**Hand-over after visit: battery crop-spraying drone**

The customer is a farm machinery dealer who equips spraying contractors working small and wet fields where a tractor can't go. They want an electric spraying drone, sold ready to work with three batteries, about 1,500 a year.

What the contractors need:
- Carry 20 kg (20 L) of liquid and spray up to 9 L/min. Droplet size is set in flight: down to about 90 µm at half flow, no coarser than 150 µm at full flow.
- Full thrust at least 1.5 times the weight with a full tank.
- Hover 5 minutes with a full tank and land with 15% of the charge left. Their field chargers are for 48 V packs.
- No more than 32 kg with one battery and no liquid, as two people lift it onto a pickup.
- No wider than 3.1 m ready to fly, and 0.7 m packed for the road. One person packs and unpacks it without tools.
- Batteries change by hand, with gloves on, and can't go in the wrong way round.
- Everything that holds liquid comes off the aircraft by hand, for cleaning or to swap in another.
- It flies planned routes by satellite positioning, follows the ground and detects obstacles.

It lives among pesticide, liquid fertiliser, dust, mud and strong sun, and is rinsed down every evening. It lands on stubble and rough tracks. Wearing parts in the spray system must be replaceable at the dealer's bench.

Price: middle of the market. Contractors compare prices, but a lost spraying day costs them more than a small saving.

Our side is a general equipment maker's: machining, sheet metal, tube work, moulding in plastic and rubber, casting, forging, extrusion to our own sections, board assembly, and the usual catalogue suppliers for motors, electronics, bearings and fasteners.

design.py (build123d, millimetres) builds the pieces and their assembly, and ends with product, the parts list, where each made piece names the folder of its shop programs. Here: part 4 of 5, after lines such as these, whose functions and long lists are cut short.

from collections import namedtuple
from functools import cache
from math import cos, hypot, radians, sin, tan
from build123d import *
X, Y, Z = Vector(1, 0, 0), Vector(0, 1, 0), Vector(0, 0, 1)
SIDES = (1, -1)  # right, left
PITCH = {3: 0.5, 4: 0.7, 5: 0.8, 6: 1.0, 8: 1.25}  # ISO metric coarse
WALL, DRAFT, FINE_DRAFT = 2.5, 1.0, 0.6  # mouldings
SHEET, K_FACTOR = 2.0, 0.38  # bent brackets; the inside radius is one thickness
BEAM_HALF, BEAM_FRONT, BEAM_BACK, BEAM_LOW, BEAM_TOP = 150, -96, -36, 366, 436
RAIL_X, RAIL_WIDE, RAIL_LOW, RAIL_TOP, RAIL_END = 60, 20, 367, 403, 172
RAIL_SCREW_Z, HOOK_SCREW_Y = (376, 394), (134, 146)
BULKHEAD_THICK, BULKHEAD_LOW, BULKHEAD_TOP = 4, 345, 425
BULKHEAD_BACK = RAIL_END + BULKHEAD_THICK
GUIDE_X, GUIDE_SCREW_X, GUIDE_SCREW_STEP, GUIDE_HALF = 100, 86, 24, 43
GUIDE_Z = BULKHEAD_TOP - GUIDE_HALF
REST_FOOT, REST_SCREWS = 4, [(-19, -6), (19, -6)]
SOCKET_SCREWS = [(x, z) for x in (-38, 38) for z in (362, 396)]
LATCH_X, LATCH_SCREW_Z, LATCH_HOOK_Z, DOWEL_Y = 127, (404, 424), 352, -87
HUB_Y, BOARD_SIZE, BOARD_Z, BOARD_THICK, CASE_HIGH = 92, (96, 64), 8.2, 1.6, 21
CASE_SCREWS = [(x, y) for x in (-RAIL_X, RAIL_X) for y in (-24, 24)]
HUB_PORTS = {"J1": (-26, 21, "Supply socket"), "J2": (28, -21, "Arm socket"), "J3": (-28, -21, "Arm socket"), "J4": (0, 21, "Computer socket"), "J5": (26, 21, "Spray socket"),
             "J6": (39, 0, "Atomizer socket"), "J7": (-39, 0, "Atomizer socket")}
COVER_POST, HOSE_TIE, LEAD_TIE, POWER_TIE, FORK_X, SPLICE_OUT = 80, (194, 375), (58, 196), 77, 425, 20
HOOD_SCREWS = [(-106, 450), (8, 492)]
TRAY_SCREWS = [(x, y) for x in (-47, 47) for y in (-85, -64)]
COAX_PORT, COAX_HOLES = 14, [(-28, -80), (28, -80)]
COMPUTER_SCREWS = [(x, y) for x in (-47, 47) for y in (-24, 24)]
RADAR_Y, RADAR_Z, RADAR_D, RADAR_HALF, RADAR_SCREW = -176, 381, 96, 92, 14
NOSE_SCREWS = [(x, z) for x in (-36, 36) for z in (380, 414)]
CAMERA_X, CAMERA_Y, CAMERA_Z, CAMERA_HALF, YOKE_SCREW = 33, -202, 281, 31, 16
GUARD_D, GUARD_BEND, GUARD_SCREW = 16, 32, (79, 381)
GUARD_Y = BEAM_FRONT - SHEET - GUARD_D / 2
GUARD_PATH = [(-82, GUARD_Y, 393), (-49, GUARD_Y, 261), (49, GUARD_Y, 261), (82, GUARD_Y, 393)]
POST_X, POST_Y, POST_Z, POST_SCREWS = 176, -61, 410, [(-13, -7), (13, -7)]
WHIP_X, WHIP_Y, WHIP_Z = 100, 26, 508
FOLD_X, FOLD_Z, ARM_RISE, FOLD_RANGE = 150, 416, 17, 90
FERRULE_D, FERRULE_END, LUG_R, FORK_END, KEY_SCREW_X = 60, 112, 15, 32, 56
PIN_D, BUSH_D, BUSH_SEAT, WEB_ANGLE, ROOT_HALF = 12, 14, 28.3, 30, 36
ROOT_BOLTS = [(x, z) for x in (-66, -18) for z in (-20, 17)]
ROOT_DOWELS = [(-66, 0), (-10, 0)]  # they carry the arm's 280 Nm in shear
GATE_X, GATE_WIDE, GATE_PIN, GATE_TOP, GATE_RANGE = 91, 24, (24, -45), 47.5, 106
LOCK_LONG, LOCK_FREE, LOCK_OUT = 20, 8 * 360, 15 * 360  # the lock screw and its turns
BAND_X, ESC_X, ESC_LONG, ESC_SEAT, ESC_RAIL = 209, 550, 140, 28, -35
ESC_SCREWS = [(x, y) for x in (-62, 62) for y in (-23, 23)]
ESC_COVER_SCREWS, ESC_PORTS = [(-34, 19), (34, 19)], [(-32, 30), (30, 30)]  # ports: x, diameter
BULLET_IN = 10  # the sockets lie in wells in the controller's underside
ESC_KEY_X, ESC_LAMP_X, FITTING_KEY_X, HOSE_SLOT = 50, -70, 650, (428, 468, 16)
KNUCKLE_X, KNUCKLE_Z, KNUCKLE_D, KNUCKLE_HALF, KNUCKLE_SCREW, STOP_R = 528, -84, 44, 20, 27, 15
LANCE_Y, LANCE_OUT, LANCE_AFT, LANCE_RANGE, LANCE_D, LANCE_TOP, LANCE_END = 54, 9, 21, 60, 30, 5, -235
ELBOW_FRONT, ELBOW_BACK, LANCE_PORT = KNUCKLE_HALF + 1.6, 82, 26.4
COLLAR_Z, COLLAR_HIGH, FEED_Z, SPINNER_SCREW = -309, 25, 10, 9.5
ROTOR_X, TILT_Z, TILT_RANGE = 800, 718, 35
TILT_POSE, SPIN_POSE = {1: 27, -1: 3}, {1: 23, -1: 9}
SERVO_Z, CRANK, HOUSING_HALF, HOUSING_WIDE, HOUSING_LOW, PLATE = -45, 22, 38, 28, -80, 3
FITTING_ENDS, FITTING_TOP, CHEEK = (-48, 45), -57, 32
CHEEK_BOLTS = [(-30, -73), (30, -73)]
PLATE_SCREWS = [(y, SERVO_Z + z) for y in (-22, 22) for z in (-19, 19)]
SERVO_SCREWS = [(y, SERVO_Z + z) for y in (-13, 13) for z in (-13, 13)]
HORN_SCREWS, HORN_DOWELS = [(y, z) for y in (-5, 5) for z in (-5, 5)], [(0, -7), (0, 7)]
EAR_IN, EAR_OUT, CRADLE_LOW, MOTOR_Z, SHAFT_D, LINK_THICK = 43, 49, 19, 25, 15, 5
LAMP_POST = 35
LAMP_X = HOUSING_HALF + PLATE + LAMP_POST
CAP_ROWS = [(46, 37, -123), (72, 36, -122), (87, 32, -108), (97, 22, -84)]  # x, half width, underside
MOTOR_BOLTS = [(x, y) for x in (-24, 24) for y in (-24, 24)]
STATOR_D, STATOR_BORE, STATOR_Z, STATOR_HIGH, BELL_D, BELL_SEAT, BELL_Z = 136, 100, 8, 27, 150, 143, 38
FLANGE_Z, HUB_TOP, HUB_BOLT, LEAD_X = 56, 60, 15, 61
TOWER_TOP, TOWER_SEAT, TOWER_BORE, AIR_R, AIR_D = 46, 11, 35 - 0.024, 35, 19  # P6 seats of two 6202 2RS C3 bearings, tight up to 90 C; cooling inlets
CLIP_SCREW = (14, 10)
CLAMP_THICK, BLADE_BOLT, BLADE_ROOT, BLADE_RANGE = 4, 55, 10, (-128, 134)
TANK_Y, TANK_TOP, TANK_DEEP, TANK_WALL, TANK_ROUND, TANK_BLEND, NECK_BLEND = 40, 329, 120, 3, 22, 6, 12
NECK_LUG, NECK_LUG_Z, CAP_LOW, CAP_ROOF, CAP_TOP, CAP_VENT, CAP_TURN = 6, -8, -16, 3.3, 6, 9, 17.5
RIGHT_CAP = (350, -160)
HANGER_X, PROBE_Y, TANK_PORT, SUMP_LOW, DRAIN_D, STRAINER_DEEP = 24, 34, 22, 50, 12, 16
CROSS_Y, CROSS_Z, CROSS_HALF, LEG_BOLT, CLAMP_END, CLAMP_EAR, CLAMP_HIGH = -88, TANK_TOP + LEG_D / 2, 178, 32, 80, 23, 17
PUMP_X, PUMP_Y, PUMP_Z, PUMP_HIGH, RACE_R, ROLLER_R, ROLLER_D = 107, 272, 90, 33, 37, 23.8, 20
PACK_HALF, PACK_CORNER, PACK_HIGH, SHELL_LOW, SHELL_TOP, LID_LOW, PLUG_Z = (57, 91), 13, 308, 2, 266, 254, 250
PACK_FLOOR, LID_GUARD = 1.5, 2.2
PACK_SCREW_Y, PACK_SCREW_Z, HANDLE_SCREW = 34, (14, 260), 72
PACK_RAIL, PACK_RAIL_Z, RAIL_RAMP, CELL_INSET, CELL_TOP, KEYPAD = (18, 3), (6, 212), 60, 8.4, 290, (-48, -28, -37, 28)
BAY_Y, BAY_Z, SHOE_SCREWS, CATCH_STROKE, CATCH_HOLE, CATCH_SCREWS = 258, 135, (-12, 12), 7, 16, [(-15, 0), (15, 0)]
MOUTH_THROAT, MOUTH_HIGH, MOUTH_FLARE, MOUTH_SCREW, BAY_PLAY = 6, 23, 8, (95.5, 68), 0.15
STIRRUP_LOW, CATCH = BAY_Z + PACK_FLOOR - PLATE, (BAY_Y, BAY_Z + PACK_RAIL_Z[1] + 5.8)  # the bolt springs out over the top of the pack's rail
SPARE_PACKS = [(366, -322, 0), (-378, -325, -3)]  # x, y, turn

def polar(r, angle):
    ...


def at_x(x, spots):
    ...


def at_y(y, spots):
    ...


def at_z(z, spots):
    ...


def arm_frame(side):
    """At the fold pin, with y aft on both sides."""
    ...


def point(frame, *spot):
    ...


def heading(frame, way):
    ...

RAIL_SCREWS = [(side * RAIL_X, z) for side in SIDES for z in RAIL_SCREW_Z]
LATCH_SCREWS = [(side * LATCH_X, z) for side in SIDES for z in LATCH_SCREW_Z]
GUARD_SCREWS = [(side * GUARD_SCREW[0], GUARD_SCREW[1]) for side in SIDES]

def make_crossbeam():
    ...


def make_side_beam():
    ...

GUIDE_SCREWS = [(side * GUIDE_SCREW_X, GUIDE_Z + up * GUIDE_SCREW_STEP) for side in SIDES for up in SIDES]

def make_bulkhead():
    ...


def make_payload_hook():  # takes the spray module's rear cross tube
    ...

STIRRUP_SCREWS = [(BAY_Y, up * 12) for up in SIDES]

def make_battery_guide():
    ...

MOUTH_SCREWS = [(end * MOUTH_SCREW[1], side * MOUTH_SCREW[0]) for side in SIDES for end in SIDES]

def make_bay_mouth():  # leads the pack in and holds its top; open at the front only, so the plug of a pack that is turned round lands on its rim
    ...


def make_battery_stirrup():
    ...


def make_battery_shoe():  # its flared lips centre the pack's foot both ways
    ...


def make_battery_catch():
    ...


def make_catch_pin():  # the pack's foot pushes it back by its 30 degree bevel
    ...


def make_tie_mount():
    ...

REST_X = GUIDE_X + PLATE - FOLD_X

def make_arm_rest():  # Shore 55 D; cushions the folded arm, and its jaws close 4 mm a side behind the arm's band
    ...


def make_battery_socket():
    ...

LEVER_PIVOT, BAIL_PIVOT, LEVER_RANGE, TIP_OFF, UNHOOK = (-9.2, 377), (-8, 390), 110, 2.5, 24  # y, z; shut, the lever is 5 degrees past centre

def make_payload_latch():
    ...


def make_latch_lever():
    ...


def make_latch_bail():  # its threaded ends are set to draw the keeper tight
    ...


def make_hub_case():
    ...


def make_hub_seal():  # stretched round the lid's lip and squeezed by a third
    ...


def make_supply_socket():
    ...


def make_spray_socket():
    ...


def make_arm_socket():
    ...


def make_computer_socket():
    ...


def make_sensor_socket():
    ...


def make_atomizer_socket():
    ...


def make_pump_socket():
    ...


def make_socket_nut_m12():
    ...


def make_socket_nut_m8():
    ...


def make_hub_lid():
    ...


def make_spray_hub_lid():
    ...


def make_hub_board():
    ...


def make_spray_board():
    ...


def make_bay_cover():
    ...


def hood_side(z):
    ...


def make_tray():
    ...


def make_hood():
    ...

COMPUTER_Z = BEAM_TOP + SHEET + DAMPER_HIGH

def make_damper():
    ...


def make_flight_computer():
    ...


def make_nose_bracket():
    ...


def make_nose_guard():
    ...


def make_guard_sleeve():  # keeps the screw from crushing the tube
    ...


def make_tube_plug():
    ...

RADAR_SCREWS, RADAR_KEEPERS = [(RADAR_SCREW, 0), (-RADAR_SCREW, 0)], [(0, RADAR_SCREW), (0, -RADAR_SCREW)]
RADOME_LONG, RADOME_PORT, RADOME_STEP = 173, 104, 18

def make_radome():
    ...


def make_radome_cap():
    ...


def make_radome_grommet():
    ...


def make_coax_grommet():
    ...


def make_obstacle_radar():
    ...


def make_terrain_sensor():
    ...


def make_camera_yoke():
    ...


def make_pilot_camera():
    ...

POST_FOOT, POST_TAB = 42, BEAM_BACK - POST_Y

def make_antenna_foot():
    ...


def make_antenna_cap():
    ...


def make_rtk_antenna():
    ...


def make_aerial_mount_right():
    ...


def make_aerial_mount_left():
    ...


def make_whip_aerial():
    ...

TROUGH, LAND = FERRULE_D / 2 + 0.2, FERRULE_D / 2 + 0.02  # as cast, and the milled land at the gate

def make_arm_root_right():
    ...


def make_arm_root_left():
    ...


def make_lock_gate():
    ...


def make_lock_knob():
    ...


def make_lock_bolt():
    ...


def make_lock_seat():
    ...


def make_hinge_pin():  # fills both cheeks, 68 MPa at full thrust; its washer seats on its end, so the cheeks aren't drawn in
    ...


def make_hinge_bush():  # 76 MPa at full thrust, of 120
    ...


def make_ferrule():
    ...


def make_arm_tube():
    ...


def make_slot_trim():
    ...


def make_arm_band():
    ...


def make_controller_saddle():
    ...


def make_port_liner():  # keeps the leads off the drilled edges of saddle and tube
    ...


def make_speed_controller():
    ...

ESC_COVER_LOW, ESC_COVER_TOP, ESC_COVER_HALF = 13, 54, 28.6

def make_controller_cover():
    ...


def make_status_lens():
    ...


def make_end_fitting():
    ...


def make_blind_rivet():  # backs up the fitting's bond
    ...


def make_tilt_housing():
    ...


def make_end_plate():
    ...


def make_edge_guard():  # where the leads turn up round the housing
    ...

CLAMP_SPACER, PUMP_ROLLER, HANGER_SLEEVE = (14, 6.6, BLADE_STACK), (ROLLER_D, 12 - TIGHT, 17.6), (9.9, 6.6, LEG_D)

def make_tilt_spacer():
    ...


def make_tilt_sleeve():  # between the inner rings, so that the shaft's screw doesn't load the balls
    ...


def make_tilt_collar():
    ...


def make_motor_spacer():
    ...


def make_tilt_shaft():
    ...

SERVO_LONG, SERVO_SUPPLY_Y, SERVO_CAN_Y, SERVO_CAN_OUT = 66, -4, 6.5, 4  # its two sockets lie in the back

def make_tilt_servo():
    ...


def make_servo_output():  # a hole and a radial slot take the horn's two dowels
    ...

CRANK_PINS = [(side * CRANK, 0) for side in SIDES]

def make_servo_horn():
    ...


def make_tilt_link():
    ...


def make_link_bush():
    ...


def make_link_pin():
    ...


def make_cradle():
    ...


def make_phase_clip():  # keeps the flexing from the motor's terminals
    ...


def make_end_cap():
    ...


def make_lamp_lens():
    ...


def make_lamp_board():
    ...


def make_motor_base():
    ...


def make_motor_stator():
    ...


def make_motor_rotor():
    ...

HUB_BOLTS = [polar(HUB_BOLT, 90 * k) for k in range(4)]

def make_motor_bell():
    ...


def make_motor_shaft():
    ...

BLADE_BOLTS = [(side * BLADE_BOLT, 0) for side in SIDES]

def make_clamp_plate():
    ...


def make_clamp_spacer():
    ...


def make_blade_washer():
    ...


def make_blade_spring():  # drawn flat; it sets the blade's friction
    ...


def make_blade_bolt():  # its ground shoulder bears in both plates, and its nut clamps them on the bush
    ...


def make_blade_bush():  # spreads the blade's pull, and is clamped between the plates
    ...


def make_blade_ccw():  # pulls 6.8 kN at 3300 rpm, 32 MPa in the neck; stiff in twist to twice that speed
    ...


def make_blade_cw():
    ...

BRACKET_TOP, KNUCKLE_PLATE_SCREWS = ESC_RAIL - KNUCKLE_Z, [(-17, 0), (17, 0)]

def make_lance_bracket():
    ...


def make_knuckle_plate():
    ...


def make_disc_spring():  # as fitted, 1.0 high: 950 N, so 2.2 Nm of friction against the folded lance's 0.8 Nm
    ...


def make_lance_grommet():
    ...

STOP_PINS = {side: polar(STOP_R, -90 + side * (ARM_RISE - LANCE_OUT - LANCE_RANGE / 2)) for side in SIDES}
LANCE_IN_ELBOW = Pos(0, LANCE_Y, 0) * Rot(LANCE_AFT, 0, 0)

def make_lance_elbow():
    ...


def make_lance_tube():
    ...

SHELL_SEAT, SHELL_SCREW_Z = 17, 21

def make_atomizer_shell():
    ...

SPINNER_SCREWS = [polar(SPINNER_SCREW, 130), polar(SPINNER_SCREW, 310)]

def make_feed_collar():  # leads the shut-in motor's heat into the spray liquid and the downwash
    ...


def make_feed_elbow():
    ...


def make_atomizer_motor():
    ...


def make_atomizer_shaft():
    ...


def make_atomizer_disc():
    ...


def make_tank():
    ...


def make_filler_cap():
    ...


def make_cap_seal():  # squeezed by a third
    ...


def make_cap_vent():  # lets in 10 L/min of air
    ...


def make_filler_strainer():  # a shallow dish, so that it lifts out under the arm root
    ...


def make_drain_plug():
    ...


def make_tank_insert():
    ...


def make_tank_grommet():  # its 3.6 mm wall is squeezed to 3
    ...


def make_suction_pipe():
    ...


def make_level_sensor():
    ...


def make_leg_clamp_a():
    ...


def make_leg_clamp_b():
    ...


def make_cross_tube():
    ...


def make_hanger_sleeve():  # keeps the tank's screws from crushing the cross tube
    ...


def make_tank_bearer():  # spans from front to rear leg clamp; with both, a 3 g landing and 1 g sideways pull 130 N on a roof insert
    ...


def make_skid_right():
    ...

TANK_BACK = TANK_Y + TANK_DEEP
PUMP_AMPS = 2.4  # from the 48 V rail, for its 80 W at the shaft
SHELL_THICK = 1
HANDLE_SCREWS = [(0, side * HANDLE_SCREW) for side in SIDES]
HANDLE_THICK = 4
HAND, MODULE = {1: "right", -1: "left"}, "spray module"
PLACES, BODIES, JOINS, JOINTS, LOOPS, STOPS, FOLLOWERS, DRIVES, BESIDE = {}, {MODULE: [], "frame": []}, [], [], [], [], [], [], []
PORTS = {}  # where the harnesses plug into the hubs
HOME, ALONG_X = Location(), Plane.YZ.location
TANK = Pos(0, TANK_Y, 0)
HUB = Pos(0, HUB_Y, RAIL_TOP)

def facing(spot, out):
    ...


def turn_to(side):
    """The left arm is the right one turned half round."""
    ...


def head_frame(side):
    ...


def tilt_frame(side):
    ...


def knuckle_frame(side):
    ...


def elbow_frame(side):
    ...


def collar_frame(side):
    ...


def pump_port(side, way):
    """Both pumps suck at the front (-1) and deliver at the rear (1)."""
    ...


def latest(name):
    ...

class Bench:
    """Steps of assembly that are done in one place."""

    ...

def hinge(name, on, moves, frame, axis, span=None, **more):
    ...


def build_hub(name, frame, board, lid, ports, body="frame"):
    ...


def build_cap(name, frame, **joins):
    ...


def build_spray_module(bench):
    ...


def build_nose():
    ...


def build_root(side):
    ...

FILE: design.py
def build_platform():
    bench = Bench("platform")
    beam = bench.fit("Crossbeam")
    bench.fasten("Coax grommet", HOME, at_z(BEAM_TOP, COAX_HOLES), Z, press=beam)
    for side in SIDES:
        bench.take(build_root(side), side * X, 120)
        bench.fasten("Cap screw M6x14", arm_frame(side), [(side * x, -TROUGH - 0.3, z) for x, z in ROOT_BOLTS], Y)
        bench.fasten("Dowel 8x14", arm_frame(side), [(side * x, BEAM_BACK - 8.5, z) for x, z in ROOT_DOWELS], Y, press=beam)
        bench.fit("Side beam", Pos(side * RAIL_X, 0, 0), Y)
    bench.fasten("Cap screw M5x20", HOME, at_y(BEAM_BACK - 8, RAIL_SCREWS), -Y, travel=80)
    for side in SIDES:
        bench.fit("Payload hook", Pos(side * RAIL_X, 0, 0), -Z)
    bench.fasten("Cap screw M5x45", HOME, [(side * RAIL_X, y, RAIL_TOP) for side in SIDES for y in HOOK_SCREW_Y], Z)
    bench.fit("Bulkhead", Plane.XZ.offset(-BULKHEAD_BACK).location, -Z)
    bench.fasten("Button screw M5x16", HOME, at_y(BULKHEAD_BACK, RAIL_SCREWS), Y)
    bench.fit("Battery socket", way=-Y, travel=40)
    bench.fasten("Button screw M4x10", HOME, at_y(BULKHEAD_BACK, SOCKET_SCREWS), Y)
    for side in SIDES:
        guide = bench.fit("Battery guide", Pos(0, 0, GUIDE_Z) * Rot(0, 90 - 90 * side, 0), Y)
        bench.fit("Tie mount", Plane((side * (GUIDE_X + PLATE), *HOSE_TIE), x_dir=(0, -1, 1), z_dir=side * X).location, travel=20, glue=guide)
    bench.fasten("Button screw M5x10", HOME, at_y(RAIL_END, GUIDE_SCREWS), -Y)
    mouth = Pos(0, BAY_Y, BULKHEAD_TOP) * Rot(0, 0, 90)
    bench.fit("Bay mouth", mouth)
    bench.fasten("Button screw M4x30", mouth, at_z(MOUTH_HIGH, MOUTH_SCREWS), Z)
    bench.take(build_hub("main hub", HUB, "Hub board", "Hub lid", HUB_PORTS), Z, 60)
    bench.fasten(f"Pillar M4x{COVER_POST}", HUB, at_z(3, CASE_SCREWS), Z)
    tray = Bench("computer tray")
    sheet = tray.fit("Tray", Pos(0, 0, BEAM_TOP))
    for side in SIDES:
        tray.fasten("Clinch nut M3", HOME, [(side * (hood_side(z) - WALL - SHEET - 0.1), y, z) for y, z in HOOD_SCREWS], -side * X, press=sheet)
    tray.fasten("Damper", HOME, at_z(BEAM_TOP + SHEET, COMPUTER_SCREWS), Z)
    tray.fasten("Button screw M4x6", HOME, at_z(BEAM_TOP, COMPUTER_SCREWS), -Z)
    tray.fit("Flight computer", Pos(0, 0, COMPUTER_Z))
    tray.fasten("Lock nut M4", HOME, at_z(COMPUTER_Z + 3, COMPUTER_SCREWS), Z)
    bench.take(tray, Z, 90)
    bench.fasten("Button screw M4x8", HOME, at_z(BEAM_TOP + SHEET, TRAY_SCREWS), Z)
    bench.take(build_nose(), -Z, 90)
    bench.fasten("Button screw M4x8", HOME, at_y(BEAM_FRONT - SHEET, NOSE_SCREWS), -Y)
    guard = Bench("guard")
    tube = guard.fit("Nose guard")
    for top, corner in (GUARD_PATH[:2], GUARD_PATH[:1:-1]):
        guard.fit("Tube plug", facing(top, Vector(top) - Vector(corner)), press=tube)
    bench.take(guard, -Z, 150)
    bench.fasten("Guard sleeve", HOME, at_y(BEAM_FRONT - SHEET, GUARD_SCREWS), -Y, travel=25)
    bench.fasten("Washer M4", HOME, at_y(GUARD_Y - GUARD_D / 2, GUARD_SCREWS), -Y)
    bench.fasten("Button screw M4x25", HOME, at_y(GUARD_Y - GUARD_D / 2 - 0.8, GUARD_SCREWS), -Y)
    radar, ends = Bench("radar"), {side: Pos(side * RADAR_HALF, RADAR_Y, RADAR_Z) * Rot(0, -side * 90, 0) for side in SIDES}
    cap = radar.fit("Radome cap", ends[1])
    radar.fit("Obstacle radar", ends[1] * Pos(0, 0, WALL))
    radar.fasten("Countersunk screw M3x8", ends[1], at_z(0, RADAR_KEEPERS), -Z)
    drum = radar.fit("Radome", ends[-1], -Z, 180, glue=cap)
    radar.fasten("Radome grommet", ends[-1], [(0, RADAR_D / 2 - 0.7, RADOME_PORT)], Y, press=drum)
    bench.take(radar, -Y, 110)
    bench.fasten("Button screw M4x12", ends[1], at_z(-SHEET, RADAR_SCREWS), -Z)
    bench.fasten("Tapping screw 4.2x13", ends[-1], at_z(-SHEET, RADAR_SCREWS), -Z)
    return bench


def build_motor(side):
    cradle, rotor = f"{HAND[side]} cradle", f"{HAND[side]} rotor"
    bench, frame = Bench(f"{HAND[side]} motor", cradle), tilt_frame(side) * Pos(0, 0, MOTOR_Z)
    spin = frame * Rot(0, 0, 90 + SPIN_POSE[side])
    base = bench.fit("Motor base", frame)
    bench.unit("Outer ring 6202", "Inner ring 6202", frame * Pos(0, 0, TOWER_TOP - TOWER_SEAT), Z, 20, (cradle, rotor), fixed_joins={"press": base})
    stator = bench.fit("Motor stator", frame * Pos(0, 0, STATOR_Z), glue=base)
    turning = Bench(f"{HAND[side]} bell", rotor)
    bell = turning.fit("Motor bell", spin)
    motor = [stator, turning.fit("Motor rotor", spin, -Z, glue=bell)]  # heat-cured epoxy on spigot and face, as under the stator
    spindle = turning.fit("Motor shaft", spin, -Z, 70)
    turning.fit("Clamp plate", spin * Pos(0, 0, HUB_TOP))
    turning.fasten("Cap screw M6x16", spin, at_z(HUB_TOP + CLAMP_THICK, HUB_BOLTS[1::2]), Z)
    bench.take(turning, heading(frame, Z), 60)  # the shaft is through the upper bearing before the magnets reach the stator
    bench.fit("Motor spacer", frame * Pos(0, 0, TOWER_SEAT), -Z, body=rotor)
    bench.unit("Outer ring 6202", "Inner ring 6202", frame, -Z, 20, (cradle, rotor), fixed_joins={"press": base})  # tilting at full speed puts 2.8 kN on each, of 3.75
    bench.fasten("Wide washer M6", frame, [(0, 0, 0)], -Z, rotor)
    bench.fasten("Button screw M6x12", frame, [(0, 0, -1.6)], -Z, rotor, glue=spindle)  # carries the thrust but no torque; high-strength thread locker
    bench.fit("Cradle", tilt_frame(side), -Z)
    bench.fasten("Button screw M6x16", tilt_frame(side), at_z(CRADLE_LOW, MOTOR_BOLTS), -Z)
    hinge(f"{HAND[side]} spin", cradle, rotor, frame, side * Z)
    DRIVES.append({"joint": f"{HAND[side]} spin", "by": motor, "rated": 14, "peak": 22, "speed": 19800})  # 263 N and 13 Nm at 2600 rpm in hover; 435 N at 3300 rpm
    return bench


def build_head(side):
    hand, frame, tilt, angle = HAND[side], head_frame(side), tilt_frame(side), side * TILT_POSE[side]
    arm, cradle, horn = f"{hand} arm", f"{hand} cradle", f"{hand} horn"
    span = [-TILT_RANGE - TILT_POSE[side], TILT_RANGE - TILT_POSE[side]]
    hinge(f"{hand} tilt", arm, cradle, frame, side * X, span, after={"release": 0, f"{hand} fold": 0})

    def on_axis(x):
        return frame * Pos(x, 0, 0) * ALONG_X

    bench = Bench(f"{hand} head", arm)
    housing = bench.fit("Tilt housing", frame)
    bench.fit("Tilt spacer", on_axis(7 - HOUSING_HALF), travel=80)
    bench.fit("Tilt sleeve", on_axis(7 - HOUSING_HALF), travel=80, body=cradle)
    for x, way in ((-HOUSING_HALF, -Z), (HOUSING_HALF - 7, Z)):
        bench.unit("Outer ring 6902", "Inner ring 6902", on_axis(x), way, 20, (arm, cradle), fixed_joins={"press": housing})
    drive, face = Bench(f"{hand} servo", arm), on_axis(-HOUSING_HALF) * Pos(0, SERVO_Z, 0)
    drive.fit("End plate", on_axis(-HOUSING_HALF - PLATE))
    servo = drive.unit("Tilt servo", "Servo output", face, Z, 20, (arm, horn), angle)
    drive.fasten("Button screw M3x8", frame, at_x(-HOUSING_HALF - PLATE, SERVO_SCREWS), -X)
    bench.take(drive, heading(frame, -X), 80)
    bench.fasten("Button screw M3x10", frame, at_x(-HOUSING_HALF - PLATE, PLATE_SCREWS), -X)
    plate = bench.fit("End plate", on_axis(HOUSING_HALF))
    bench.fit("Edge guard", frame, X, 20, glue=plate)
    bench.fasten(f"Pillar M3x{LAMP_POST}", frame, at_x(HOUSING_HALF + PLATE, PLATE_SCREWS), X)
    lever = face * Rot(0, 0, angle) * Pos(0, 0, HOUSING_HALF - EAR_OUT)
    crank = bench.fit("Servo horn", lever, -Z, body=horn)
    bench.fasten("Dowel 3x12", lever, at_z(12, HORN_DOWELS), -Z, horn, press=crank)
    bench.fasten("Cap screw M3x12", lever, at_z(0, HORN_SCREWS), -Z, horn)
    for x, way in ((-EAR_IN, -Z), (HOUSING_HALF, Z)):
        bench.fit("Tilt collar", on_axis(x), way, body=cradle)
    bench.take(build_motor(side), heading(tilt, Z), 60)
    bench.fit("Tilt shaft", on_axis(0), travel=110, body=cradle)
    bench.fasten("Wide washer M6", frame, [(-EAR_OUT, 0, 0)], -X, cradle)
    bench.fasten("Button screw M6x12", frame, [(-EAR_OUT - 1.6, 0, 0)], -X, cradle)
    bench.fit("Phase clip", tilt, X, body=cradle)
    bench.fasten("Button screw M4x8", tilt, [(EAR_OUT + 1.2, *CLIP_SCREW)], X, cradle)
    hinge(f"{hand} servo", arm, horn, face, side * Z)
    for k, (y, z) in enumerate(CRANK_PINS, 1):
        link, upper = f"{hand} link {k}", on_axis(-EAR_OUT) * Pos(*polar(y, angle), 0)
        bushed, place = Bench(link, link), upper * Pos(0, 0, -LINK_THICK - 0.1)
        bar = bushed.fit("Tilt link", place)
        bushed.fasten("Link bush", place, [(0, 0, 0), (0, SERVO_Z, 0)], Z, press=bar)
        bench.take(bushed, heading(place, -Z), 60)
        bench.fasten("Link pin", upper, [(0, 0, 0)], -Z, cradle, 20)
        bench.fasten("Link pin", upper, [(0, SERVO_Z, 0)], -Z, horn, 20)
        hinge(link, cradle, link, upper, Z)
        LOOPS.append({"between": [link, horn], "at": point(upper, 0, SERVO_Z, 0), "axis": X})
    DRIVES.append({"joint": f"{hand} tilt", "by": servo, "rated": 8, "peak": 18, "speed": 200})
    return bench


def build_atomizer(side):
    hand, collar = HAND[side], collar_frame(side)
    lance, spinner = f"{hand} lance", f"{hand} disc"
    nozzle = Bench(f"{hand} atomizer", lance)
    nozzle.fit("Feed collar", collar)
    motor = [nozzle.place("Atomizer motor", collar * Pos(0, 0, COLLAR_HIGH)), nozzle.place("Atomizer shaft", collar, spinner)]
    nozzle.step(motor, heading(collar, Z), 45)  # on thermal paste
    nozzle.fasten("Button screw M3x30", collar, at_z(0, SPINNER_SCREWS), -Z)
    nozzle.fit("Feed elbow", collar * Pos(22.5, 0, FEED_Z) * ALONG_X, travel=20)
    nozzle.fit("Atomizer disc", collar, -Z, body=spinner)
    nozzle.fasten("Wide washer M3", collar, [(0, 0, -9)], -Z, spinner)
    nozzle.fasten("Lock nut M3", collar, [(0, 0, -9.8)], -Z, spinner)
    hinge(f"{hand} atomizer", lance, spinner, collar, Z)
    DRIVES.append({"joint": f"{hand} atomizer", "by": motor, "rated": 0.09, "peak": 0.16, "speed": 96000})  # 16000 rpm and 75 um drops up to 3 L/min; 9300 rpm and 130 um at the full 5.1
    return nozzle


def build_lance(side):
    hand, lance, knuckle, elbow = HAND[side], f"{HAND[side]} lance", knuckle_frame(side), elbow_frame(side)
    bench = Bench(lance, lance)
    block = bench.fit("Lance elbow", elbow)
    pin, = bench.fasten("Dowel 6x20", elbow, at_y(ELBOW_FRONT + 10, [STOP_PINS[side]]), -Y, press=block)
    tube = bench.fit("Lance tube", elbow * LANCE_IN_ELBOW, -Z, glue=block)
    bench.fit("Atomizer shell", collar_frame(side), -Z, glue=tube)
    bench.fit("Lance grommet", elbow * LANCE_IN_ELBOW * Pos(0, 0, LANCE_PORT), travel=20, press=block)
    hinge(lance, f"{hand} arm", lance, knuckle, -side * Y, [0, LANCE_RANGE], holds_by=[f"Friction washer M8-{SIDES.index(side) + 1}", latest("Lance bracket")])
    STOPS.extend({"joint": lance, "at": end, "between": [pin, latest("Lance bracket")]} for end in (0, LANCE_RANGE))
    return bench


def build_arm(side):
    bench, frame, knuckle, head = Bench(f"{HAND[side]} arm", f"{HAND[side]} arm"), turn_to(side) * arm_frame(1), knuckle_frame(side), head_frame(side)
    saddle = frame * Pos(ESC_X, 0, 0)
    tube = bench.fit("Arm tube", frame)
    bench.fit("Arm band", frame * Pos(BAND_X, 0, 0) * ALONG_X, -Z, 200, glue=tube)
    ferrule = bench.fit("Ferrule", frame * Rot(90 - 90 * side, 0, 0), -X, 90, glue=tube)  # its web faces forward
    for up in SIDES:
        bench.fasten("Hinge bush", frame, [(0, 0, up * BUSH_SEAT)], up * Z, press=ferrule)
        bench.fasten("Set screw M4x8", frame, [(KEY_SCREW_X, 0, up * 29.9)], up * Z)
    bench.fit("Controller saddle", saddle, X, 250, glue=tube)
    bench.fasten("Set screw M6x12", saddle, [(ESC_KEY_X, 0, ESC_RAIL + 0.5)], -Z)
    bench.fit("End fitting", frame, X, 110, glue=tube)
    bench.fasten("Blind rivet", frame, [(FITTING_KEY_X, 0, -28.5)], -Z, stake=tube)
    bench.fit("Slot trim", frame, -Z, 20, glue=tube)
    bench.fasten("Port liner", saddle, [(x, 0, ESC_SEAT) for x, d in ESC_PORTS], Z, glue=latest("Controller saddle"))
    bench.take(build_head(side), Z, 80)
    bench.fit("Speed controller", saddle * Pos(0, 0, ESC_SEAT))  # on thermal paste
    bench.fasten("Button screw M3x8", saddle, at_z(ESC_SEAT + 3, ESC_SCREWS), Z)
    cover = bench.fit("Controller cover", saddle)
    bench.fit("Status lens", saddle * Pos(ESC_LAMP_X, 0, ESC_COVER_TOP + 0.07), glue=cover)
    for way in SIDES:
        bench.fasten("Button screw M3x8", saddle, at_y(way * (ESC_COVER_HALF - 0.04), ESC_COVER_SCREWS), way * Y)
        bench.fasten("Washer M6", head, at_y(way * CHEEK, CHEEK_BOLTS), way * Y)
        bench.fasten("Button screw M6x16", head, at_y(way * (CHEEK + 1.6), CHEEK_BOLTS), way * Y)
    bench.fit("Lance bracket", knuckle, -Z)
    bench.fasten("Button screw M5x12", knuckle, [(way * KNUCKLE_SCREW, 0, BRACKET_TOP - 5) for way in SIDES], -Z)
    lance = f"{HAND[side]} lance"
    bench.fit("Knuckle plate", knuckle * Plane.XZ.offset(KNUCKLE_HALF).location)
    bench.fasten("Button screw M3x8", knuckle, at_y(-KNUCKLE_HALF - SHEET, KNUCKLE_PLATE_SCREWS), -Y)
    bench.fasten("Friction washer M8", knuckle, [(0, KNUCKLE_HALF, 0)], Y, lance)
    bench.take(build_lance(side), Y, 40)
    bench.fasten("Washer M8", knuckle, [(0, -KNUCKLE_HALF - SHEET, 0)], -Y, lance)
    bench.fasten("Disc spring", knuckle, [(0, -KNUCKLE_HALF - SHEET - 1.6, 0)], -Y, lance)
    bench.fasten("Button screw M8x55", knuckle, [(0, -KNUCKLE_HALF - SHEET - 2.6, 0)], -Y, lance, glue=latest("Lance elbow"))  # set, then held by thread locker
    return bench

def mount_arm(bench, side):
    hand, frame = HAND[side], arm_frame(side)
    gate, lock, collar = f"{hand} gate", f"{hand} lock", frame * Pos(side * GATE_X, 0, 0)
    root, number = f"Arm root {hand}-1", SIDES.index(side) + 1
    hinge(gate, "frame", gate, collar * Pos(0, *GATE_PIN), -X, [0, GATE_RANGE], after={lock: LOCK_FREE}, holds_by="hand")  # a free flap, once its screw is out of the root
    hinge(lock, gate, lock, collar * Pos(0, 0, GATE_TOP), Z, [0, LOCK_OUT], type="screw", pitch=PITCH[8], comes_out=True)
    hinge(f"{hand} fold", "frame", f"{hand} arm", frame, side * Z, [0, FOLD_RANGE], after={lock: LOCK_FREE, gate: GATE_RANGE, f"{hand} lance": LANCE_RANGE}, holds_by=[f"Lock gate-{number}", f"Ferrule-{number}"])
    STOPS.extend([{"joint": f"{hand} fold", "at": 0, "between": [f"Ferrule-{number}", root]}, {"joint": f"{hand} fold", "at": FOLD_RANGE, "between": [f"Arm band-{number}", f"Arm rest-{number}"]}])
    rest = Pos(side * FOLD_X, BAND_X, FOLD_Z) * turn_to(side)
    bench.fit("Arm rest", rest, X)
    bench.fasten("Washer M4", rest, at_x(REST_X + REST_FOOT, REST_SCREWS), X)
    bench.fasten("Button screw M4x10", rest, at_x(REST_X + REST_FOOT + 0.8, REST_SCREWS), X)
    bench.take(build_arm(side), Y, 70)
    pin = bench.fit("Hinge pin", frame, travel=100)
    bench.fasten("Wide washer M6", frame, [(0, 0, -ROOT_HALF)], -Z)
    bench.fasten("Button screw M6x12", frame, [(0, 0, -ROOT_HALF - 1.6)], -Z, glue=pin)
    bench.fit("Lock gate", collar, Y, 40, gate)
    bench.fasten("Dowel 5x40", collar, [(-side * 20, *GATE_PIN)], side * X, press=root)
    knob = Bench(f"{hand} lock screw", lock)
    head = collar * Pos(0, 0, FERRULE_D / 2 + LOCK_LONG)  # the screw's taper draws the gate forward, and the gate presses the ferrule into the root's land
    bolt = knob.fit(f"Lock bolt M8x{LOCK_LONG}", head)
    knob.fit("Lock knob", head, overmould=bolt)
    bench.take(knob, heading(collar, Z), 25)


def finish_head(bench, side):
    frame, arm, rotor = head_frame(side), f"{HAND[side]} arm", f"{HAND[side]} rotor"
    bench.take(build_atomizer(side), heading(collar_frame(side), -Z), 50)  # plugged in before it goes up into its shell
    for way in SIDES:
        bench.fasten("Button screw M3x8", collar_frame(side), [(0, way * 22.5, SHELL_SCREW_Z)], way * Y, f"{HAND[side]} lance")
    bench.fit("Lamp board", frame * Pos(LAMP_X, 0, SERVO_Z) * ALONG_X, body=arm)
    cap = bench.fit("End cap", frame, X, body=arm)
    bench.fasten("Button screw M3x10", frame, at_x(LAMP_X + BOARD_THICK + WALL, PLATE_SCREWS), X, arm, 30)
    bench.fit("Lamp lens", frame * Pos(CAP_ROWS[-1][0], 0, 0) * ALONG_X, body=arm, glue=cap)
    clamp = tilt_frame(side) * Rot(0, 0, 90 + SPIN_POSE[side]) * Pos(0, 0, MOTOR_Z + HUB_TOP + CLAMP_THICK)
    for k, end in enumerate(SIDES, 1):
        bolt, body = clamp * turn_to(end) * Pos(BLADE_BOLT, 0, 0), f"{HAND[side]} blade {k}"
        bench.fit("Blade bush", bolt, body=rotor)
        washer = bench.fit("Blade washer", bolt, body=rotor)
        blade = bench.fit("Blade CCW" if side == 1 else "Blade CW", bolt * Pos(0, 0, 1 + BLADE_ROOT / 2), body=body)
        bench.fit("Blade washer", bolt * Pos(0, 0, 1 + BLADE_ROOT), body=rotor)
        bench.fit("Blade spring", bolt * Pos(0, 0, 2 + BLADE_ROOT), body=rotor)
        hinge(body, rotor, body, bolt, side * Z, BLADE_RANGE, holds_by=[washer, blade])
    bench.fasten("Clamp spacer", clamp, at_z(0, HUB_BOLTS[::2]), Z, rotor)
    bench.fit("Clamp plate", clamp * Pos(0, 0, CLAMP_SPACER[2]), body=rotor)
    bench.fasten("Cap screw M6x30", clamp, at_z(CLAMP_SPACER[2] + CLAMP_THICK, HUB_BOLTS[::2]), Z, rotor)
    bench.fasten("Blade bolt", clamp, at_z(CLAMP_SPACER[2] + CLAMP_THICK, BLADE_BOLTS), Z, rotor, 36)
    for end in SIDES:
        nut = bench.place("Lock nut M8", clamp * facing((end * BLADE_BOLT, 0, -CLAMP_THICK), -Z), rotor)
        bench.steps.insert(-1, {"put": [nut], "from": heading(clamp, end * side * Y), "travel": 70})


def build_pack(name, frame, body="frame"):
    bench = Bench(name, body)
    base = bench.fit("Pack base", frame)
    bench.fit("Cell module", frame, travel=30, glue=base)
    shells = {}
    for k, end in enumerate(SIDES, 1):
        half = Bench(f"{name} shell {k}", body)
        shells[end] = half.fit("Pack shell", frame * turn_to(end) * Plane.XZ.offset(-PACK_HALF[1]).location)
        for side in SIDES:
            half.fasten("Clinch nut M3", frame, [(side * (PACK_HALF[0] - SHELL_THICK), end * PACK_SCREW_Y, PACK_SCREW_Z[1])], -side * X, press=shells[end])
        half.fit("Pack rail", frame * turn_to(end) * Pos(0, PACK_HALF[1] + PACK_RAIL[1] / 2, 0), Y, 20, glue=shells[end])
        bench.take(half, heading(frame, end * Y), 110)
    lid = bench.fit("Pack lid", frame, travel=50)
    for side in SIDES:
        for screw, x, z in zip(("Tapping screw 2.9x6.5", "Button screw M3x6"), (PACK_HALF[0], PACK_HALF[0] + WALL + 0.11), PACK_SCREW_Z):
            bench.fasten(screw, frame, [(side * x, end * PACK_SCREW_Y, z) for end in SIDES], side * X)
    bench.fit("Pack handle", frame * Pos(0, 0, PACK_HIGH + 0.05))
    bench.fasten("Tapping screw 4.2x13", frame, at_z(PACK_HIGH + HANDLE_THICK + 0.05, HANDLE_SCREWS), Z)
    for k, (side, end) in enumerate(((1, 1), (-1, 1), (-1, -1), (1, -1))):
        for grow, z, flip, on in ((LID_GUARD, PACK_HIGH, Rot(0, 0, 90 * k), lid), (0, PACK_FLOOR, Rot(0, 0, 90 * k + 90) * Rot(180, 0, 0), shells[end])):
            bench.fit("Corner guard", frame * Pos(side * (PACK_HALF[0] + grow), end * (PACK_HALF[1] + grow), z) * flip, (X + Y).normalized(), 30, glue=on)
    return bench


def fit_stirrup(line):
    bench, frame = Bench("stirrup"), Pos(GUIDE_X + PLATE, *CATCH) * ALONG_X
    bench.fit("Battery stirrup")
    bench.fit("Battery shoe", Pos(0, BAY_Y, STIRRUP_LOW - SHEET) * Rot(0, 0, 90), -Z)
    bench.fasten("Button screw M3x5", HOME, [(0, BAY_Y + y, STIRRUP_LOW - SHEET) for y in SHOE_SCREWS], -Z)
    line.take(bench, Y, 200)
    for side in SIDES:
        line.fasten("Button screw M4x8", HOME, [(side * (GUIDE_X + PLATE), y, GUIDE_Z + z) for y, z in STIRRUP_SCREWS], side * X)
    catch = line.unit("Battery catch", "Catch pin", frame, Z, 30, ("frame", "battery catch"))
    line.fasten("Button screw M3x6", frame, at_z(3.2, CATCH_SCREWS), Z)
    JOINTS.append({"name": "battery catch", "type": "slide", "on": "frame", "moves": "battery catch", "at": frame.position, "axis": X, "range": [0, CATCH_STROKE], "holds_by": catch})


def fit_latch(line, side):
    frame, lever, bail = Pos(side * LATCH_X, BEAM_FRONT, 0), f"{HAND[side]} latch", f"{HAND[side]} bail"
    latch = [line.place(name, frame, body) for name, body in (("Payload latch", "frame"), ("Latch lever", lever), ("Latch bail", bail))]
    line.steps.append({"put": latch, "path": [-Z * 3, -Y * 40]})
    hinge(lever, "frame", lever, frame * Pos(0, *LEVER_PIVOT), X, [0, LEVER_RANGE], holds_by=latch[:2])
    hinge(bail, lever, bail, frame * Pos(0, *BAIL_PIVOT), X, [-150, 5])
    FOLLOWERS.append({"joint": bail, "between": [latch[2], f"Latch keeper-{SIDES.index(side) + 1}"], "pushed": True})


def build_aircraft():
    line = Bench("line", MODULE)
    build_spray_module(line)
    line.body = "frame"
    platform = build_platform()
    for side in SIDES:
        mount_arm(platform, side)
    fit_stirrup(platform)
    # With hoses and lead unplugged and the latches open, the platform tips off its pins about the rear cross tube, is drawn aft out of its hooks, and is lifted away
    pivot, tipped = TANK * Pos(0, -CROSS_Y, CROSS_Z), Rot(-TIP_OFF, 0, 0)
    line.take(platform, Z, 260)
    line.steps[-1] = {"put": ["@platform"], "turn": {"at": pivot.position, "axis": -X, "angle": TIP_OFF}, "path": [heading(tipped, Y) * UNHOOK, heading(tipped, Z) * 300]}
    for side in SIDES:
        fit_latch(line, side)
    hinge("release", MODULE, "frame", pivot, -X, [0, TIP_OFF], after=both(latch=LEVER_RANGE), holds_by=["Latch bail-1", "Latch keeper-1"])
    JOINTS.insert(0, JOINTS.pop())
    line.fasten("Button screw M5x8", HOME, at_y(BEAM_FRONT - 3, LATCH_SCREWS), -Y, travel=25)
    for side in SIDES:
        finish_head(line, side)
    line.fit("Bay cover", HUB * Pos(0, 0, 3 + COVER_POST), travel=80)
    line.fasten("Button screw M4x10", HUB, at_z(3 + COVER_POST + WALL, CASE_SCREWS), Z)
    line.fit("Hood", travel=110)
    for side in SIDES:
        line.fasten("Button screw M3x6", HOME, [(side * (hood_side(z) + 0.02), y, z) for y, z in HOOD_SCREWS], side * X)
    line.take(build_pack("flight pack", Pos(0, BAY_Y, BAY_Z) * Rot(0, 0, 90), "battery"), Z, 320)
    line.steps[-1]["aside"] = {"Catch pin-1": X * CATCH_STROKE}
    STOPS.append({"joint": "battery", "at": 0, "between": ["Pack base-1", "Battery stirrup-1"]})
    JOINTS.append({"name": "battery", "type": "slide", "on": "frame", "moves": "battery", "at": [0, BAY_Y, GUIDE_Z], "axis": Z, "range": [0, 300], "comes_out": True, "after": {"battery catch": CATCH_STROKE}, "holds_by": "hand"})
    for k, (x, y, turn) in enumerate(SPARE_PACKS, 1):
        spare = f"spare pack {k}"
        line.take(build_pack(spare, Pos(x, y, 0) * Rot(0, 0, turn), spare), -Y, 200)
        JOINTS.append({"name": spare, "type": "slide", "on": MODULE, "moves": spare, "at": [x, y, 0], "axis": Z, "range": [0, 100], "loose": True})
    cap = build_cap("right cap", Pos(*RIGHT_CAP, -CAP_LOW))
    line.take(cap, X, 150)
    BESIDE.extend(cap.copies)
    return line


# ---------------------------------------------------------------- wiring and hoses

def end(on, by, at, out, **more):
    return {"on": on, "by": by, "at": at, "out": out, **more}


def tie(to, at, along):
    return {"tie": to, "at": at, "along": along}


def lead(name, after, first, last, run, holds={}, cover=None, **conductors):
    """A harness with two ends, a and b."""
    return {"name": name, "after": after, "ends": {"a": first, "b": last}, "holds": holds, "runs": [{"via": ["a", *run, "b"], **({"cover": cover} if cover else {})}], **conductors}


def ready_made(kind, d, **more):
    return [{"kind": kind, "d": d, "from": "a", "to": "b", **more}]


def cable(kind, d, *cores):
    """Cores (net, colour, amps), pin to like pin."""
    return ready_made(kind, d, cores=[[net, str(pin), str(pin), colour, amps] for pin, (net, colour, amps) in enumerate(cores, 1)])


def supply(rail, amps, size=""):
    return (rail, f"red {size}".strip(), amps), ("GND", f"black {size}".strip(), amps)


def pair(bus):
    return (f"{bus}_H", "yellow", 0.05), (f"{bus}_L", "green", 0.05)


def can_lead(bus, first, first_pins, last, last_pins, mm2=0.14, d=3):
    cores = [[net, str(a), str(b), colour, amps] for a, b, (net, colour, amps) in zip(first_pins, last_pins, pair(bus))]
    return {"kind": f"2x{mm2} screened twisted pair", "d": d, "from": first, "to": last, "cores": cores}


HOSE, COAX = ready_made("black PU hose 10x7", 10), ready_made("RG178 coax", 1.8)


def arm_harnesses(side):
    hand, n, letter = HAND[side], SIDES.index(side) + 1, HAND[side][0].upper()
    frame, head, tilt, collar, lance = arm_frame(side), head_frame(side), tilt_frame(side), collar_frame(side), elbow_frame(side) * LANCE_IN_ELBOW
    controller, down, along, fitted = f"Speed controller-{n}", heading(frame, -Z), heading(frame, side * X), f"Hinge pin-{n}"
    open_tube, one_side = f"Port liner-{2 * n}", "too short to reach the other side's socket"  # the leads are drawn in before controller and head close the tube

    def body(x, y, z):
        return [side * x, y, z]

    def arm(x, y, z):
        return point(frame, side * x, y, z)

    def bead(x, y, z):
        """Sealant, put in through the hose slot."""
        return {"fork": {"by": "glue", "on": f"Arm tube-{n}", "at": arm(x, y, z), "along": along}}

    def servo_plug(kind, y, lean, proud=0):
        """An angled plug, through the end plate's hole."""
        return end(f"Tilt servo-{n}", kind, point(head, SERVO_LONG + proud - HOUSING_HALF, y, SERVO_Z), side * X, exit=heading(head, Vector(0, lean, -3).normalized()))

    supply_port, phase_port = (ESC_X + x for x, d in ESC_PORTS)
    power = lead(f"{hand} power", open_tube, end("Battery socket-1", "screw", body(45, 164, 414), side * X, row=Z, pitch=9, amps=150, mm2=16, after=fitted),
                 end(controller, "bullet", arm(supply_port - 2, 0, ESC_SEAT + BULLET_IN), down, row=Y, pitch=9, amps=150, mm2=16),
                 [98, "foot", 658, body(88, 46, 412), arm(-30, 22, 9), arm(0, 17, 9), arm(60, 6, 10), arm(300, 0, 10), arm(485, 0, 3)],
                 {"foot": tie("Hub case-2", body(POWER_TIE, HUB_Y, RAIL_TOP + 11), Y) | {"after": fitted}}, "braid",
                 wires=[["+48V", "a.1", "b.1", "16 mm2 silicone red", 87], ["GND", "a.2", "b.2", "16 mm2 silicone black", 87]])
    phases = lead(f"{hand} phases", f"@{hand} head", end(controller, "bullet", arm(phase_port, 0, ESC_SEAT + BULLET_IN), down, row=Y, pitch=8.5, amps=150, mm2=16),
                  end(f"Motor stator-{n}", "lead", point(tilt, LEAD_X, 0, MOTOR_Z), heading(tilt, -Z), row=heading(tilt, Y), pitch=7.8),
                  [283, arm(610, 0, 0), arm(680, 0, -8), point(head, 40, 0, -101), point(head, 63, 0, -72), point(head, 63, 0, -20), "cradle", 15],
                  {"cradle": {"by": f"Phase clip-{n}", "at": point(tilt, LEAD_X, 0, CLIP_SCREW[1]), "along": heading(tilt, Z)}},
                  wires=[[phase, f"a.{k}", f"b.{k}", "16 mm2 silicone black", 92] for k, phase in enumerate("UVW", 1)])
    signals = {
        "name": f"{hand} arm", "after": open_tube,
        "ends": {"hub": PORTS["main hub", f"J{n + 1}"] | {"exit": Vector(side * 3, -1, 0).normalized(), "keyed": one_side, "after": fitted},
                 "esc": end(controller, "M5 3", arm(supply_port + 8, 0, ESC_SEAT + BULLET_IN), down, row=Y),
                 "splice": {"by": "splice", "body": f"{hand} arm", "at": arm(FORK_X + SPLICE_OUT, 18, -3), "along": along},  # ground, CAN pair and screens, each in a sealed solder sleeve
                 "servo": servo_plug("M8 3", SERVO_SUPPLY_Y, -1),
                 "servo_can": servo_plug("M5 3", SERVO_CAN_Y, 1, SERVO_CAN_OUT),
                 "lamp": {"board": f"Lamp board-{n}", "ref": "J1"}},
        "holds": bead(FORK_X, 18, -3) | {"branch": {"at": point(head, 20, 13, -100), "along": heading(head, Vector(3, 0, 2).normalized())}},
        "runs": [{"via": ["hub", 578, body(66, 57, 452), body(92, 48, 430), arm(-30, 32, -2), arm(0, 26, -3), arm(60, 17, -4), arm(250, 17, -6), "fork", SPLICE_OUT, "splice"], "cover": "sleeve"},
                 ["splice", 107, arm(495, 8, -14), arm(522, 2, -4), "esc"],
                 {"via": ["splice", 334, arm(500, 9 - side * 3, -16), arm(570, 3 - side * 7, -18), arm(640, -side * 13, -8), point(head, 20, -13, -100), point(head, 48, -13, -80), "servo"], "cover": "sleeve"},
                 {"via": ["splice", 268, arm(520, 6 + side * 4, -14), arm(640, side * 13, -8), "branch"], "cover": "sleeve"},
                 ["branch", 66, point(head, 46, 15, -80), "servo_can"],
                 {"via": ["branch", 88, point(head, 52, 15, -70), "lamp"], "cover": "sleeve"}],
        "wires": [[f"SERVO_{letter}", "hub.1", "servo.1", "AWG22 silicone red", 1.2], ["GND", "hub.5", "splice.1", "AWG22 silicone black", 1.24], ["GND", "splice.1", "servo.3", "AWG22 silicone black", 1.2],
                  [f"LAMP_{letter}>+48V", "hub.2", "lamp.1", "AWG24 silicone orange", 0.04], ["GND", "splice.1", "lamp.2", "AWG24 silicone black", 0.04]],
        "cables": [can_lead(hand.upper(), "hub", (3, 4), "splice", (2, 3)), *[can_lead(hand.upper(), "splice", (2, 3), node, (1, 2)) for node in ("esc", "servo_can")]]}
    spinner = lead(f"{hand} atomizer", fitted, PORTS["main hub", f"J{n + 5}"] | {"exit": side * X, "keyed": one_side},
                   end(f"Atomizer motor-{n}", "M12 power", point(collar, 0, 0, COLLAR_HIGH + 32), heading(collar, Z), fitted_in_place=True),
                   [566, body(82, 84, 450), body(96, 54, 420), arm(-30, 33, -10), arm(0, 25, -11), arm(60, 12, -12), "fork", 402, arm(445, 7, -17), arm(468, 2, -28), arm(482, 24, -42),
                    point(lance, -side * 14, 0, 52), point(lance, 0, 0, LANCE_PORT + 4), point(lance, 0, 0, 14), point(lance, 0, 0, -100)], bead(FORK_X - 20, 12, -15), "sleeve",
                   wires=[[f"SPIN_{letter}", "a.1", "b.1", "AWG20 silicone red", 3.7], ["GND", "a.3", "b.3", "AWG20 silicone black", 3.7]],
                   cables=[can_lead("SPRAY", "a", (2, 4), "b", (2, 4), 0.34, 3.6)])  # thin-walled; power contacts take no finer core
    suction = lead(f"{hand} suction hose", "@pump module", end("Suction pipe-1", "fitting", body(20, TANK_Y, TANK_TOP + 12), side * X), end(f"Pump tube-{n}", "fitting", pump_port(side, -1), Z),
                   [348, body(56, 58, 341), body(68, 96, 330), body(80, 124, 304), body(108, 180, 262), body(121, 230, 205)], cables=HOSE)
    feed = lead(f"{hand} spray hose", f"@{hand} atomizer", end(f"Hose coupling-{n}", "fitting", pump_port(side, 1) + Z * 40, Z), end(f"Feed elbow-{n}", "fitting", point(collar, 31.5, 0, FEED_Z + 18), heading(collar, Z)),
                [245, body(120, 280, 270), "guide", 990, body(108, 128, 390), body(98, 66, 386), arm(-35, 24, -14), arm(0, 13, -12), arm(60, 0, -14), arm(390, -3, -13), arm(445, 0, -25), arm(476, 10, -66), point(lance, -side * 34, 0, -70), "lance", 92],
                {"guide": tie(f"Tie mount-{n + 1}", body(GUIDE_X + PLATE + 9.6, *HOSE_TIE), [0, -1, 1]), "lance": tie(f"Lance tube-{n}", point(lance, -side * (LANCE_D / 2 + 5.2), 0, -190), heading(lance, Z))}, cables=HOSE)
    motor = lead(f"{hand} pump", "@pump module", PORTS["spray hub", f"J{n + 1}"] | {"keyed": one_side}, end(f"Pump motor-{n}", "lead", body(PUMP_X - 76, PUMP_Y, PUMP_Z - 10), -side * X), [52],
                 cables=cable("5x0.25 cable", 4.8, *supply(f"PUMP_{letter}", PUMP_AMPS), (f"SPEED_{letter}", "white", 0.01), (f"TACHO_{letter}", "blue", 0.01), (f"DIR_{letter}", "grey", 0.01)))
    gnss = lead(f"{hand} RTK lead", "@computer tray", end(f"RTK antenna-{n}", "lead", body(POST_X, POST_Y, POST_Z + POST_FOOT - 6), -Z), end("Flight computer-1", "SMA", body(28, -50, COMPUTER_Z + 12), -Y),
                [250, body(174, -63, 406), body(150, -68, 395), body(60, -78, 405), body(*COAX_HOLES[1], 434)], cables=COAX)
    radio = lead(f"{hand} radio lead", "@computer tray", end(f"Whip aerial-{n}", "lead", body(WHIP_X, WHIP_Y, WHIP_Z - 8), -Z), end("Flight computer-1", "SMA", body(24, 36, COMPUTER_Z + 18), Y, exit=side * X),
                 [105, body(98, 38, 485), body(70, 47, 468)], cables=COAX)
    return [signals, spinner, power, phases, suction, feed, motor, gnss, radio]


def harnesses():
    def sensor(unit, at, x, run):
        return lead(unit, "@radar", end(f"{unit}-1", "lead", at, Y), end("Flight computer-1", "M8 4", [x, -50, COMPUTER_Z + 12], -Y, keyed="coded inserts", fitted_in_place=True), run, cables=ready_made("4x0.14 sensor cable", 3.6, amps=0.5))

    buses = [core for bus in ("RIGHT", "LEFT", "SPRAY", "PACK") for core in pair(bus)]
    return [
        *arm_harnesses(1), *arm_harnesses(-1),
        lead("Hub supply", "@main hub", end("Battery socket-1", "lead", [-26, 166, 424], Z, row=X), PORTS["main hub", "J1"] | {"exit": Y}, [68],
             cables=cable("4x0.34 twisted-pair cable", 7, *supply("+48V", 15.4, "2.5 mm2"), *pair("PACK"))),
        lead("Flight computer", "@computer tray", PORTS["main hub", "J4"] | {"exit": -Y}, end("Flight computer-1", "lead", [0, 36, COMPUTER_Z + 12], Y, row=X), [70],
             cables=cable("12x0.14 screened twisted-pair cable", 6.5, *supply("+24V_A", 0.7), *supply("+24V_B", 0.7), *buses)),
        lead("Spray module", "@platform", PORTS["main hub", "J5"] | {"exit": (Y - X).normalized(), "keyed": "L-coded, and of the other gender than the supply's"}, PORTS["spray hub", "J1"] | {"exit": -X},
             [455, [-6, 146, 425], [-12, 150, 345], [-50, 172, 240], [-78, 180, 160], [-78, 200, 118]],
             cables=cable("4x0.34 screened twisted-pair cable", 5.9, *supply("SPRAY", 2 * PUMP_AMPS, "0.5 mm2"), *pair("SPRAY"))),
        lead("Level sensor", "@pump module", PORTS["spray hub", "J4"] | {"exit": X}, end("Level sensor-1", "lead", [0, TANK_Y + PROBE_Y, TANK_TOP + 14], Z, row=X),
             [130, [62, 192, 120], [60, 176, 155], "bracket", 260, [30, 151, 330], [14, 128, 363], [4, 90, 362]], {"bracket": tie("Tie mount-1", [LEAD_TIE[0], TANK_BACK + SHEET + 7, LEAD_TIE[1]], Z)},
             cables=cable("3x0.14 sensor cable", 3.4, *supply("+3V3", 0.01), ("LEVEL", "white", 0.01))),
        sensor("Obstacle radar", [RADOME_PORT - RADAR_HALF, RADAR_Y + 6, RADAR_Z], 0, [155, [12, -130, RADAR_Z], [8, -110, 402], [0, -112, 437]]),
        sensor("Terrain sensor", [-14, -134, 298], -14, [200, [-14, -115, 318], [-14, -112, 437]]),
        sensor("Pilot camera", [CAMERA_X, CAMERA_Y + 12, 280], 14, [270, [26, -136, 282], [22, -115, 312], [20, -114, 400], [14, -112, 437]]),
    ]


def both(**joints):
    return {f"{hand} {joint}": value for hand in HAND.values() for joint, value in joints.items()}


def flying(turns, **tilts):
    """Rotors, pumps and atomizers run, the arms stay locked, and the heads tilt."""
    moves = both(atomizer=720 * turns, pump=180 * turns, fold=0) | {"release": 0}
    for side, hand in HAND.items():
        moves.update({f"{hand} spin": 360 * turns + side * (90 - SPIN_POSE[side]), f"{hand} tilt": tilts[hand] - TILT_POSE[side]})
    return moves


if __name__ == "__main__":
    line = build_aircraft()

    def copies(name, piece):
        return [place * piece for place in PLACES[name]]

    assembly = Compound(children=[
        *copies("Crossbeam", make_crossbeam()),  # Crossbeam
        *copies("Side beam", make_side_beam()),  # Side beam
        *copies("Bulkhead", make_bulkhead()),  # Bulkhead
        *copies("Payload hook", make_payload_hook()),  # Payload hook
        *copies("Battery guide", make_battery_guide()),  # Battery guide
        *copies("Bay mouth", make_bay_mouth()),  # Bay mouth
        *copies("Battery stirrup", make_battery_stirrup()),  # Battery stirrup
        *copies("Battery shoe", make_battery_shoe()),  # Battery shoe
        *copies("Battery catch", make_battery_catch()),  # Battery catch
        *copies("Catch pin", make_catch_pin()),  # Catch pin
        *copies("Tie mount", make_tie_mount()),  # Tie mount
        *copies("Arm rest", make_arm_rest()),  # Arm rest
        *copies("Battery socket", make_battery_socket()),  # Battery socket
        *copies("Payload latch", make_payload_latch()),  # Payload latch
        *copies("Latch lever", make_latch_lever()),  # Latch lever
        *copies("Latch bail", make_latch_bail()),  # Latch bail
        *copies("Hub case", make_hub_case()),  # Hub case
        *copies("Hub seal", make_hub_seal()),  # Hub seal
        *copies("Supply socket", make_supply_socket()),  # Supply socket
        *copies("Spray socket", make_spray_socket()),  # Spray socket
        *copies("Arm socket", make_arm_socket()),  # Arm socket
        *copies("Computer socket", make_computer_socket()),  # Computer socket
        *copies("Sensor socket", make_sensor_socket()),  # Sensor socket
        *copies("Atomizer socket", make_atomizer_socket()),  # Atomizer socket
        *copies("Pump socket", make_pump_socket()),  # Pump socket
        *copies("Socket nut M12", make_socket_nut_m12()),  # Socket nut M12
        *copies("Socket nut M8", make_socket_nut_m8()),  # Socket nut M8
        *copies("Hub lid", make_hub_lid()),  # Hub lid
        *copies("Spray hub lid", make_spray_hub_lid()),  # Spray hub lid
        *copies("Hub board", make_hub_board()),  # Hub board
        *copies("Spray board", make_spray_board()),  # Spray board
        *copies("Bay cover", make_bay_cover()),  # Bay cover
        *copies("Tray", make_tray()),  # Tray
        *copies("Hood", make_hood()),  # Hood
        *copies("Damper", make_damper()),  # Damper
        *copies("Flight computer", make_flight_computer()),  # Flight computer
        *copies("Nose bracket", make_nose_bracket()),  # Nose bracket
        *copies("Nose guard", make_nose_guard()),  # Nose guard
        *copies("Guard sleeve", make_guard_sleeve()),  # Guard sleeve
        *copies("Tube plug", make_tube_plug()),  # Tube plug
        *copies("Radome", make_radome()),  # Radome
        *copies("Radome cap", make_radome_cap()),  # Radome cap
        *copies("Radome grommet", make_radome_grommet()),  # Radome grommet
        *copies("Coax grommet", make_coax_grommet()),  # Coax grommet
        *copies("Obstacle radar", make_obstacle_radar()),  # Obstacle radar
        *copies("Terrain sensor", make_terrain_sensor()),  # Terrain sensor
        *copies("Camera yoke", make_camera_yoke()),  # Camera yoke
        *copies("Pilot camera", make_pilot_camera()),  # Pilot camera
        *copies("Antenna foot", make_antenna_foot()),  # Antenna foot
        *copies("Antenna cap", make_antenna_cap()),  # Antenna cap
        *copies("RTK antenna", make_rtk_antenna()),  # RTK antenna
        *copies("Aerial mount right", make_aerial_mount_right()),  # Aerial mount right
        *copies("Aerial mount left", make_aerial_mount_left()),  # Aerial mount left
        *copies("Whip aerial", make_whip_aerial()),  # Whip aerial
        *copies("Arm root right", make_arm_root_right()),  # Arm root right
        *copies("Arm root left", make_arm_root_left()),  # Arm root left
        *copies("Lock gate", make_lock_gate()),  # Lock gate
        *copies("Lock knob", make_lock_knob()),  # Lock knob
        *copies("Lock bolt M8x20", make_lock_bolt()),  # Lock bolt M8x20
        *copies("Lock seat", make_lock_seat()),  # Lock seat
        *copies("Hinge pin", make_hinge_pin()),  # Hinge pin
        *copies("Hinge bush", make_hinge_bush()),  # Hinge bush
        *copies("Ferrule", make_ferrule()),  # Ferrule
        *copies("Arm tube", make_arm_tube()),  # Arm tube
        *copies("Slot trim", make_slot_trim()),  # Slot trim
        *copies("Arm band", make_arm_band()),  # Arm band
        *copies("Controller saddle", make_controller_saddle()),  # Controller saddle
        *copies("Port liner", make_port_liner()),  # Port liner
        *copies("Speed controller", make_speed_controller()),  # Speed controller
        *copies("Controller cover", make_controller_cover()),  # Controller cover
        *copies("Status lens", make_status_lens()),  # Status lens
        *copies("End fitting", make_end_fitting()),  # End fitting
        *copies("Blind rivet", make_blind_rivet()),  # Blind rivet
        *copies("Tilt housing", make_tilt_housing()),  # Tilt housing
        *copies("End plate", make_end_plate()),  # End plate
        *copies("Edge guard", make_edge_guard()),  # Edge guard
        *copies("Tilt spacer", make_tilt_spacer()),  # Tilt spacer
        *copies("Tilt sleeve", make_tilt_sleeve()),  # Tilt sleeve
        *copies("Tilt collar", make_tilt_collar()),  # Tilt collar
        *copies("Motor spacer", make_motor_spacer()),  # Motor spacer
        *copies("Tilt shaft", make_tilt_shaft()),  # Tilt shaft
        *copies("Tilt servo", make_tilt_servo()),  # Tilt servo
        *copies("Servo output", make_servo_output()),  # Servo output
        *copies("Servo horn", make_servo_horn()),  # Servo horn
        *copies("Tilt link", make_tilt_link()),  # Tilt link
        *copies("Link bush", make_link_bush()),  # Link bush
        *copies("Link pin", make_link_pin()),  # Link pin
        *copies("Cradle", make_cradle()),  # Cradle
        *copies("Phase clip", make_phase_clip()),  # Phase clip
        *copies("End cap", make_end_cap()),  # End cap
        *copies("Lamp lens", make_lamp_lens()),  # Lamp lens
        *copies("Lamp board", make_lamp_board()),  # Lamp board
        *copies("Motor base", make_motor_base()),  # Motor base
        *copies("Motor stator", make_motor_stator()),  # Motor stator
        *copies("Motor rotor", make_motor_rotor()),  # Motor rotor
        *copies("Motor bell", make_motor_bell()),  # Motor bell
        *copies("Motor shaft", make_motor_shaft()),  # Motor shaft
        *copies("Clamp plate", make_clamp_plate()),  # Clamp plate
        *copies("Clamp spacer", make_clamp_spacer()),  # Clamp spacer
        *copies("Blade washer", make_blade_washer()),  # Blade washer
        *copies("Blade spring", make_blade_spring()),  # Blade spring
        *copies("Blade bolt", make_blade_bolt()),  # Blade bolt
        *copies("Blade bush", make_blade_bush()),  # Blade bush
        *copies("Blade CCW", make_blade_ccw()),  # Blade CCW
        *copies("Blade CW", make_blade_cw()),  # Blade CW
        *copies("Lance bracket", make_lance_bracket()),  # Lance bracket
        *copies("Knuckle plate", make_knuckle_plate()),  # Knuckle plate

        *copies("Disc spring", make_disc_spring()),  # Disc spring
        *copies("Lance grommet", make_lance_grommet()),  # Lance grommet
        *copies("Lance elbow", make_lance_elbow()),  # Lance elbow
        *copies("Lance tube", make_lance_tube()),  # Lance tube
        *copies("Atomizer shell", make_atomizer_shell()),  # Atomizer shell
        *copies("Feed collar", make_feed_collar()),  # Feed collar
        *copies("Feed elbow", make_feed_elbow()),  # Feed elbow
        *copies("Atomizer motor", make_atomizer_motor()),  # Atomizer motor
        *copies("Atomizer shaft", make_atomizer_shaft()),  # Atomizer shaft
        *copies("Atomizer disc", make_atomizer_disc()),  # Atomizer disc
        *copies("Tank", make_tank()),  # Tank
        *copies("Filler cap", make_filler_cap()),  # Filler cap
        *copies("Cap seal", make_cap_seal()),  # Cap seal
        *copies("Cap vent", make_cap_vent()),  # Cap vent
        *copies("Filler strainer", make_filler_strainer()),  # Filler strainer
        *copies("Drain plug", make_drain_plug()),  # Drain plug
        *copies("Tank insert", make_tank_insert()),  # Tank insert
        *copies("Tank grommet", make_tank_grommet()),  # Tank grommet
        *copies("Suction pipe", make_suction_pipe()),  # Suction pipe
        *copies("Level sensor", make_level_sensor()),  # Level sensor
        *copies("Leg clamp A", make_leg_clamp_a()),  # Leg clamp A
        *copies("Leg clamp B", make_leg_clamp_b()),  # Leg clamp B
        *copies("Cross tube", make_cross_tube()),  # Cross tube
        *copies("Hanger sleeve", make_hanger_sleeve()),  # Hanger sleeve
        *copies("Tank bearer", make_tank_bearer()),  # Tank bearer
        *copies("Skid right", make_skid_right()),  # Skid right
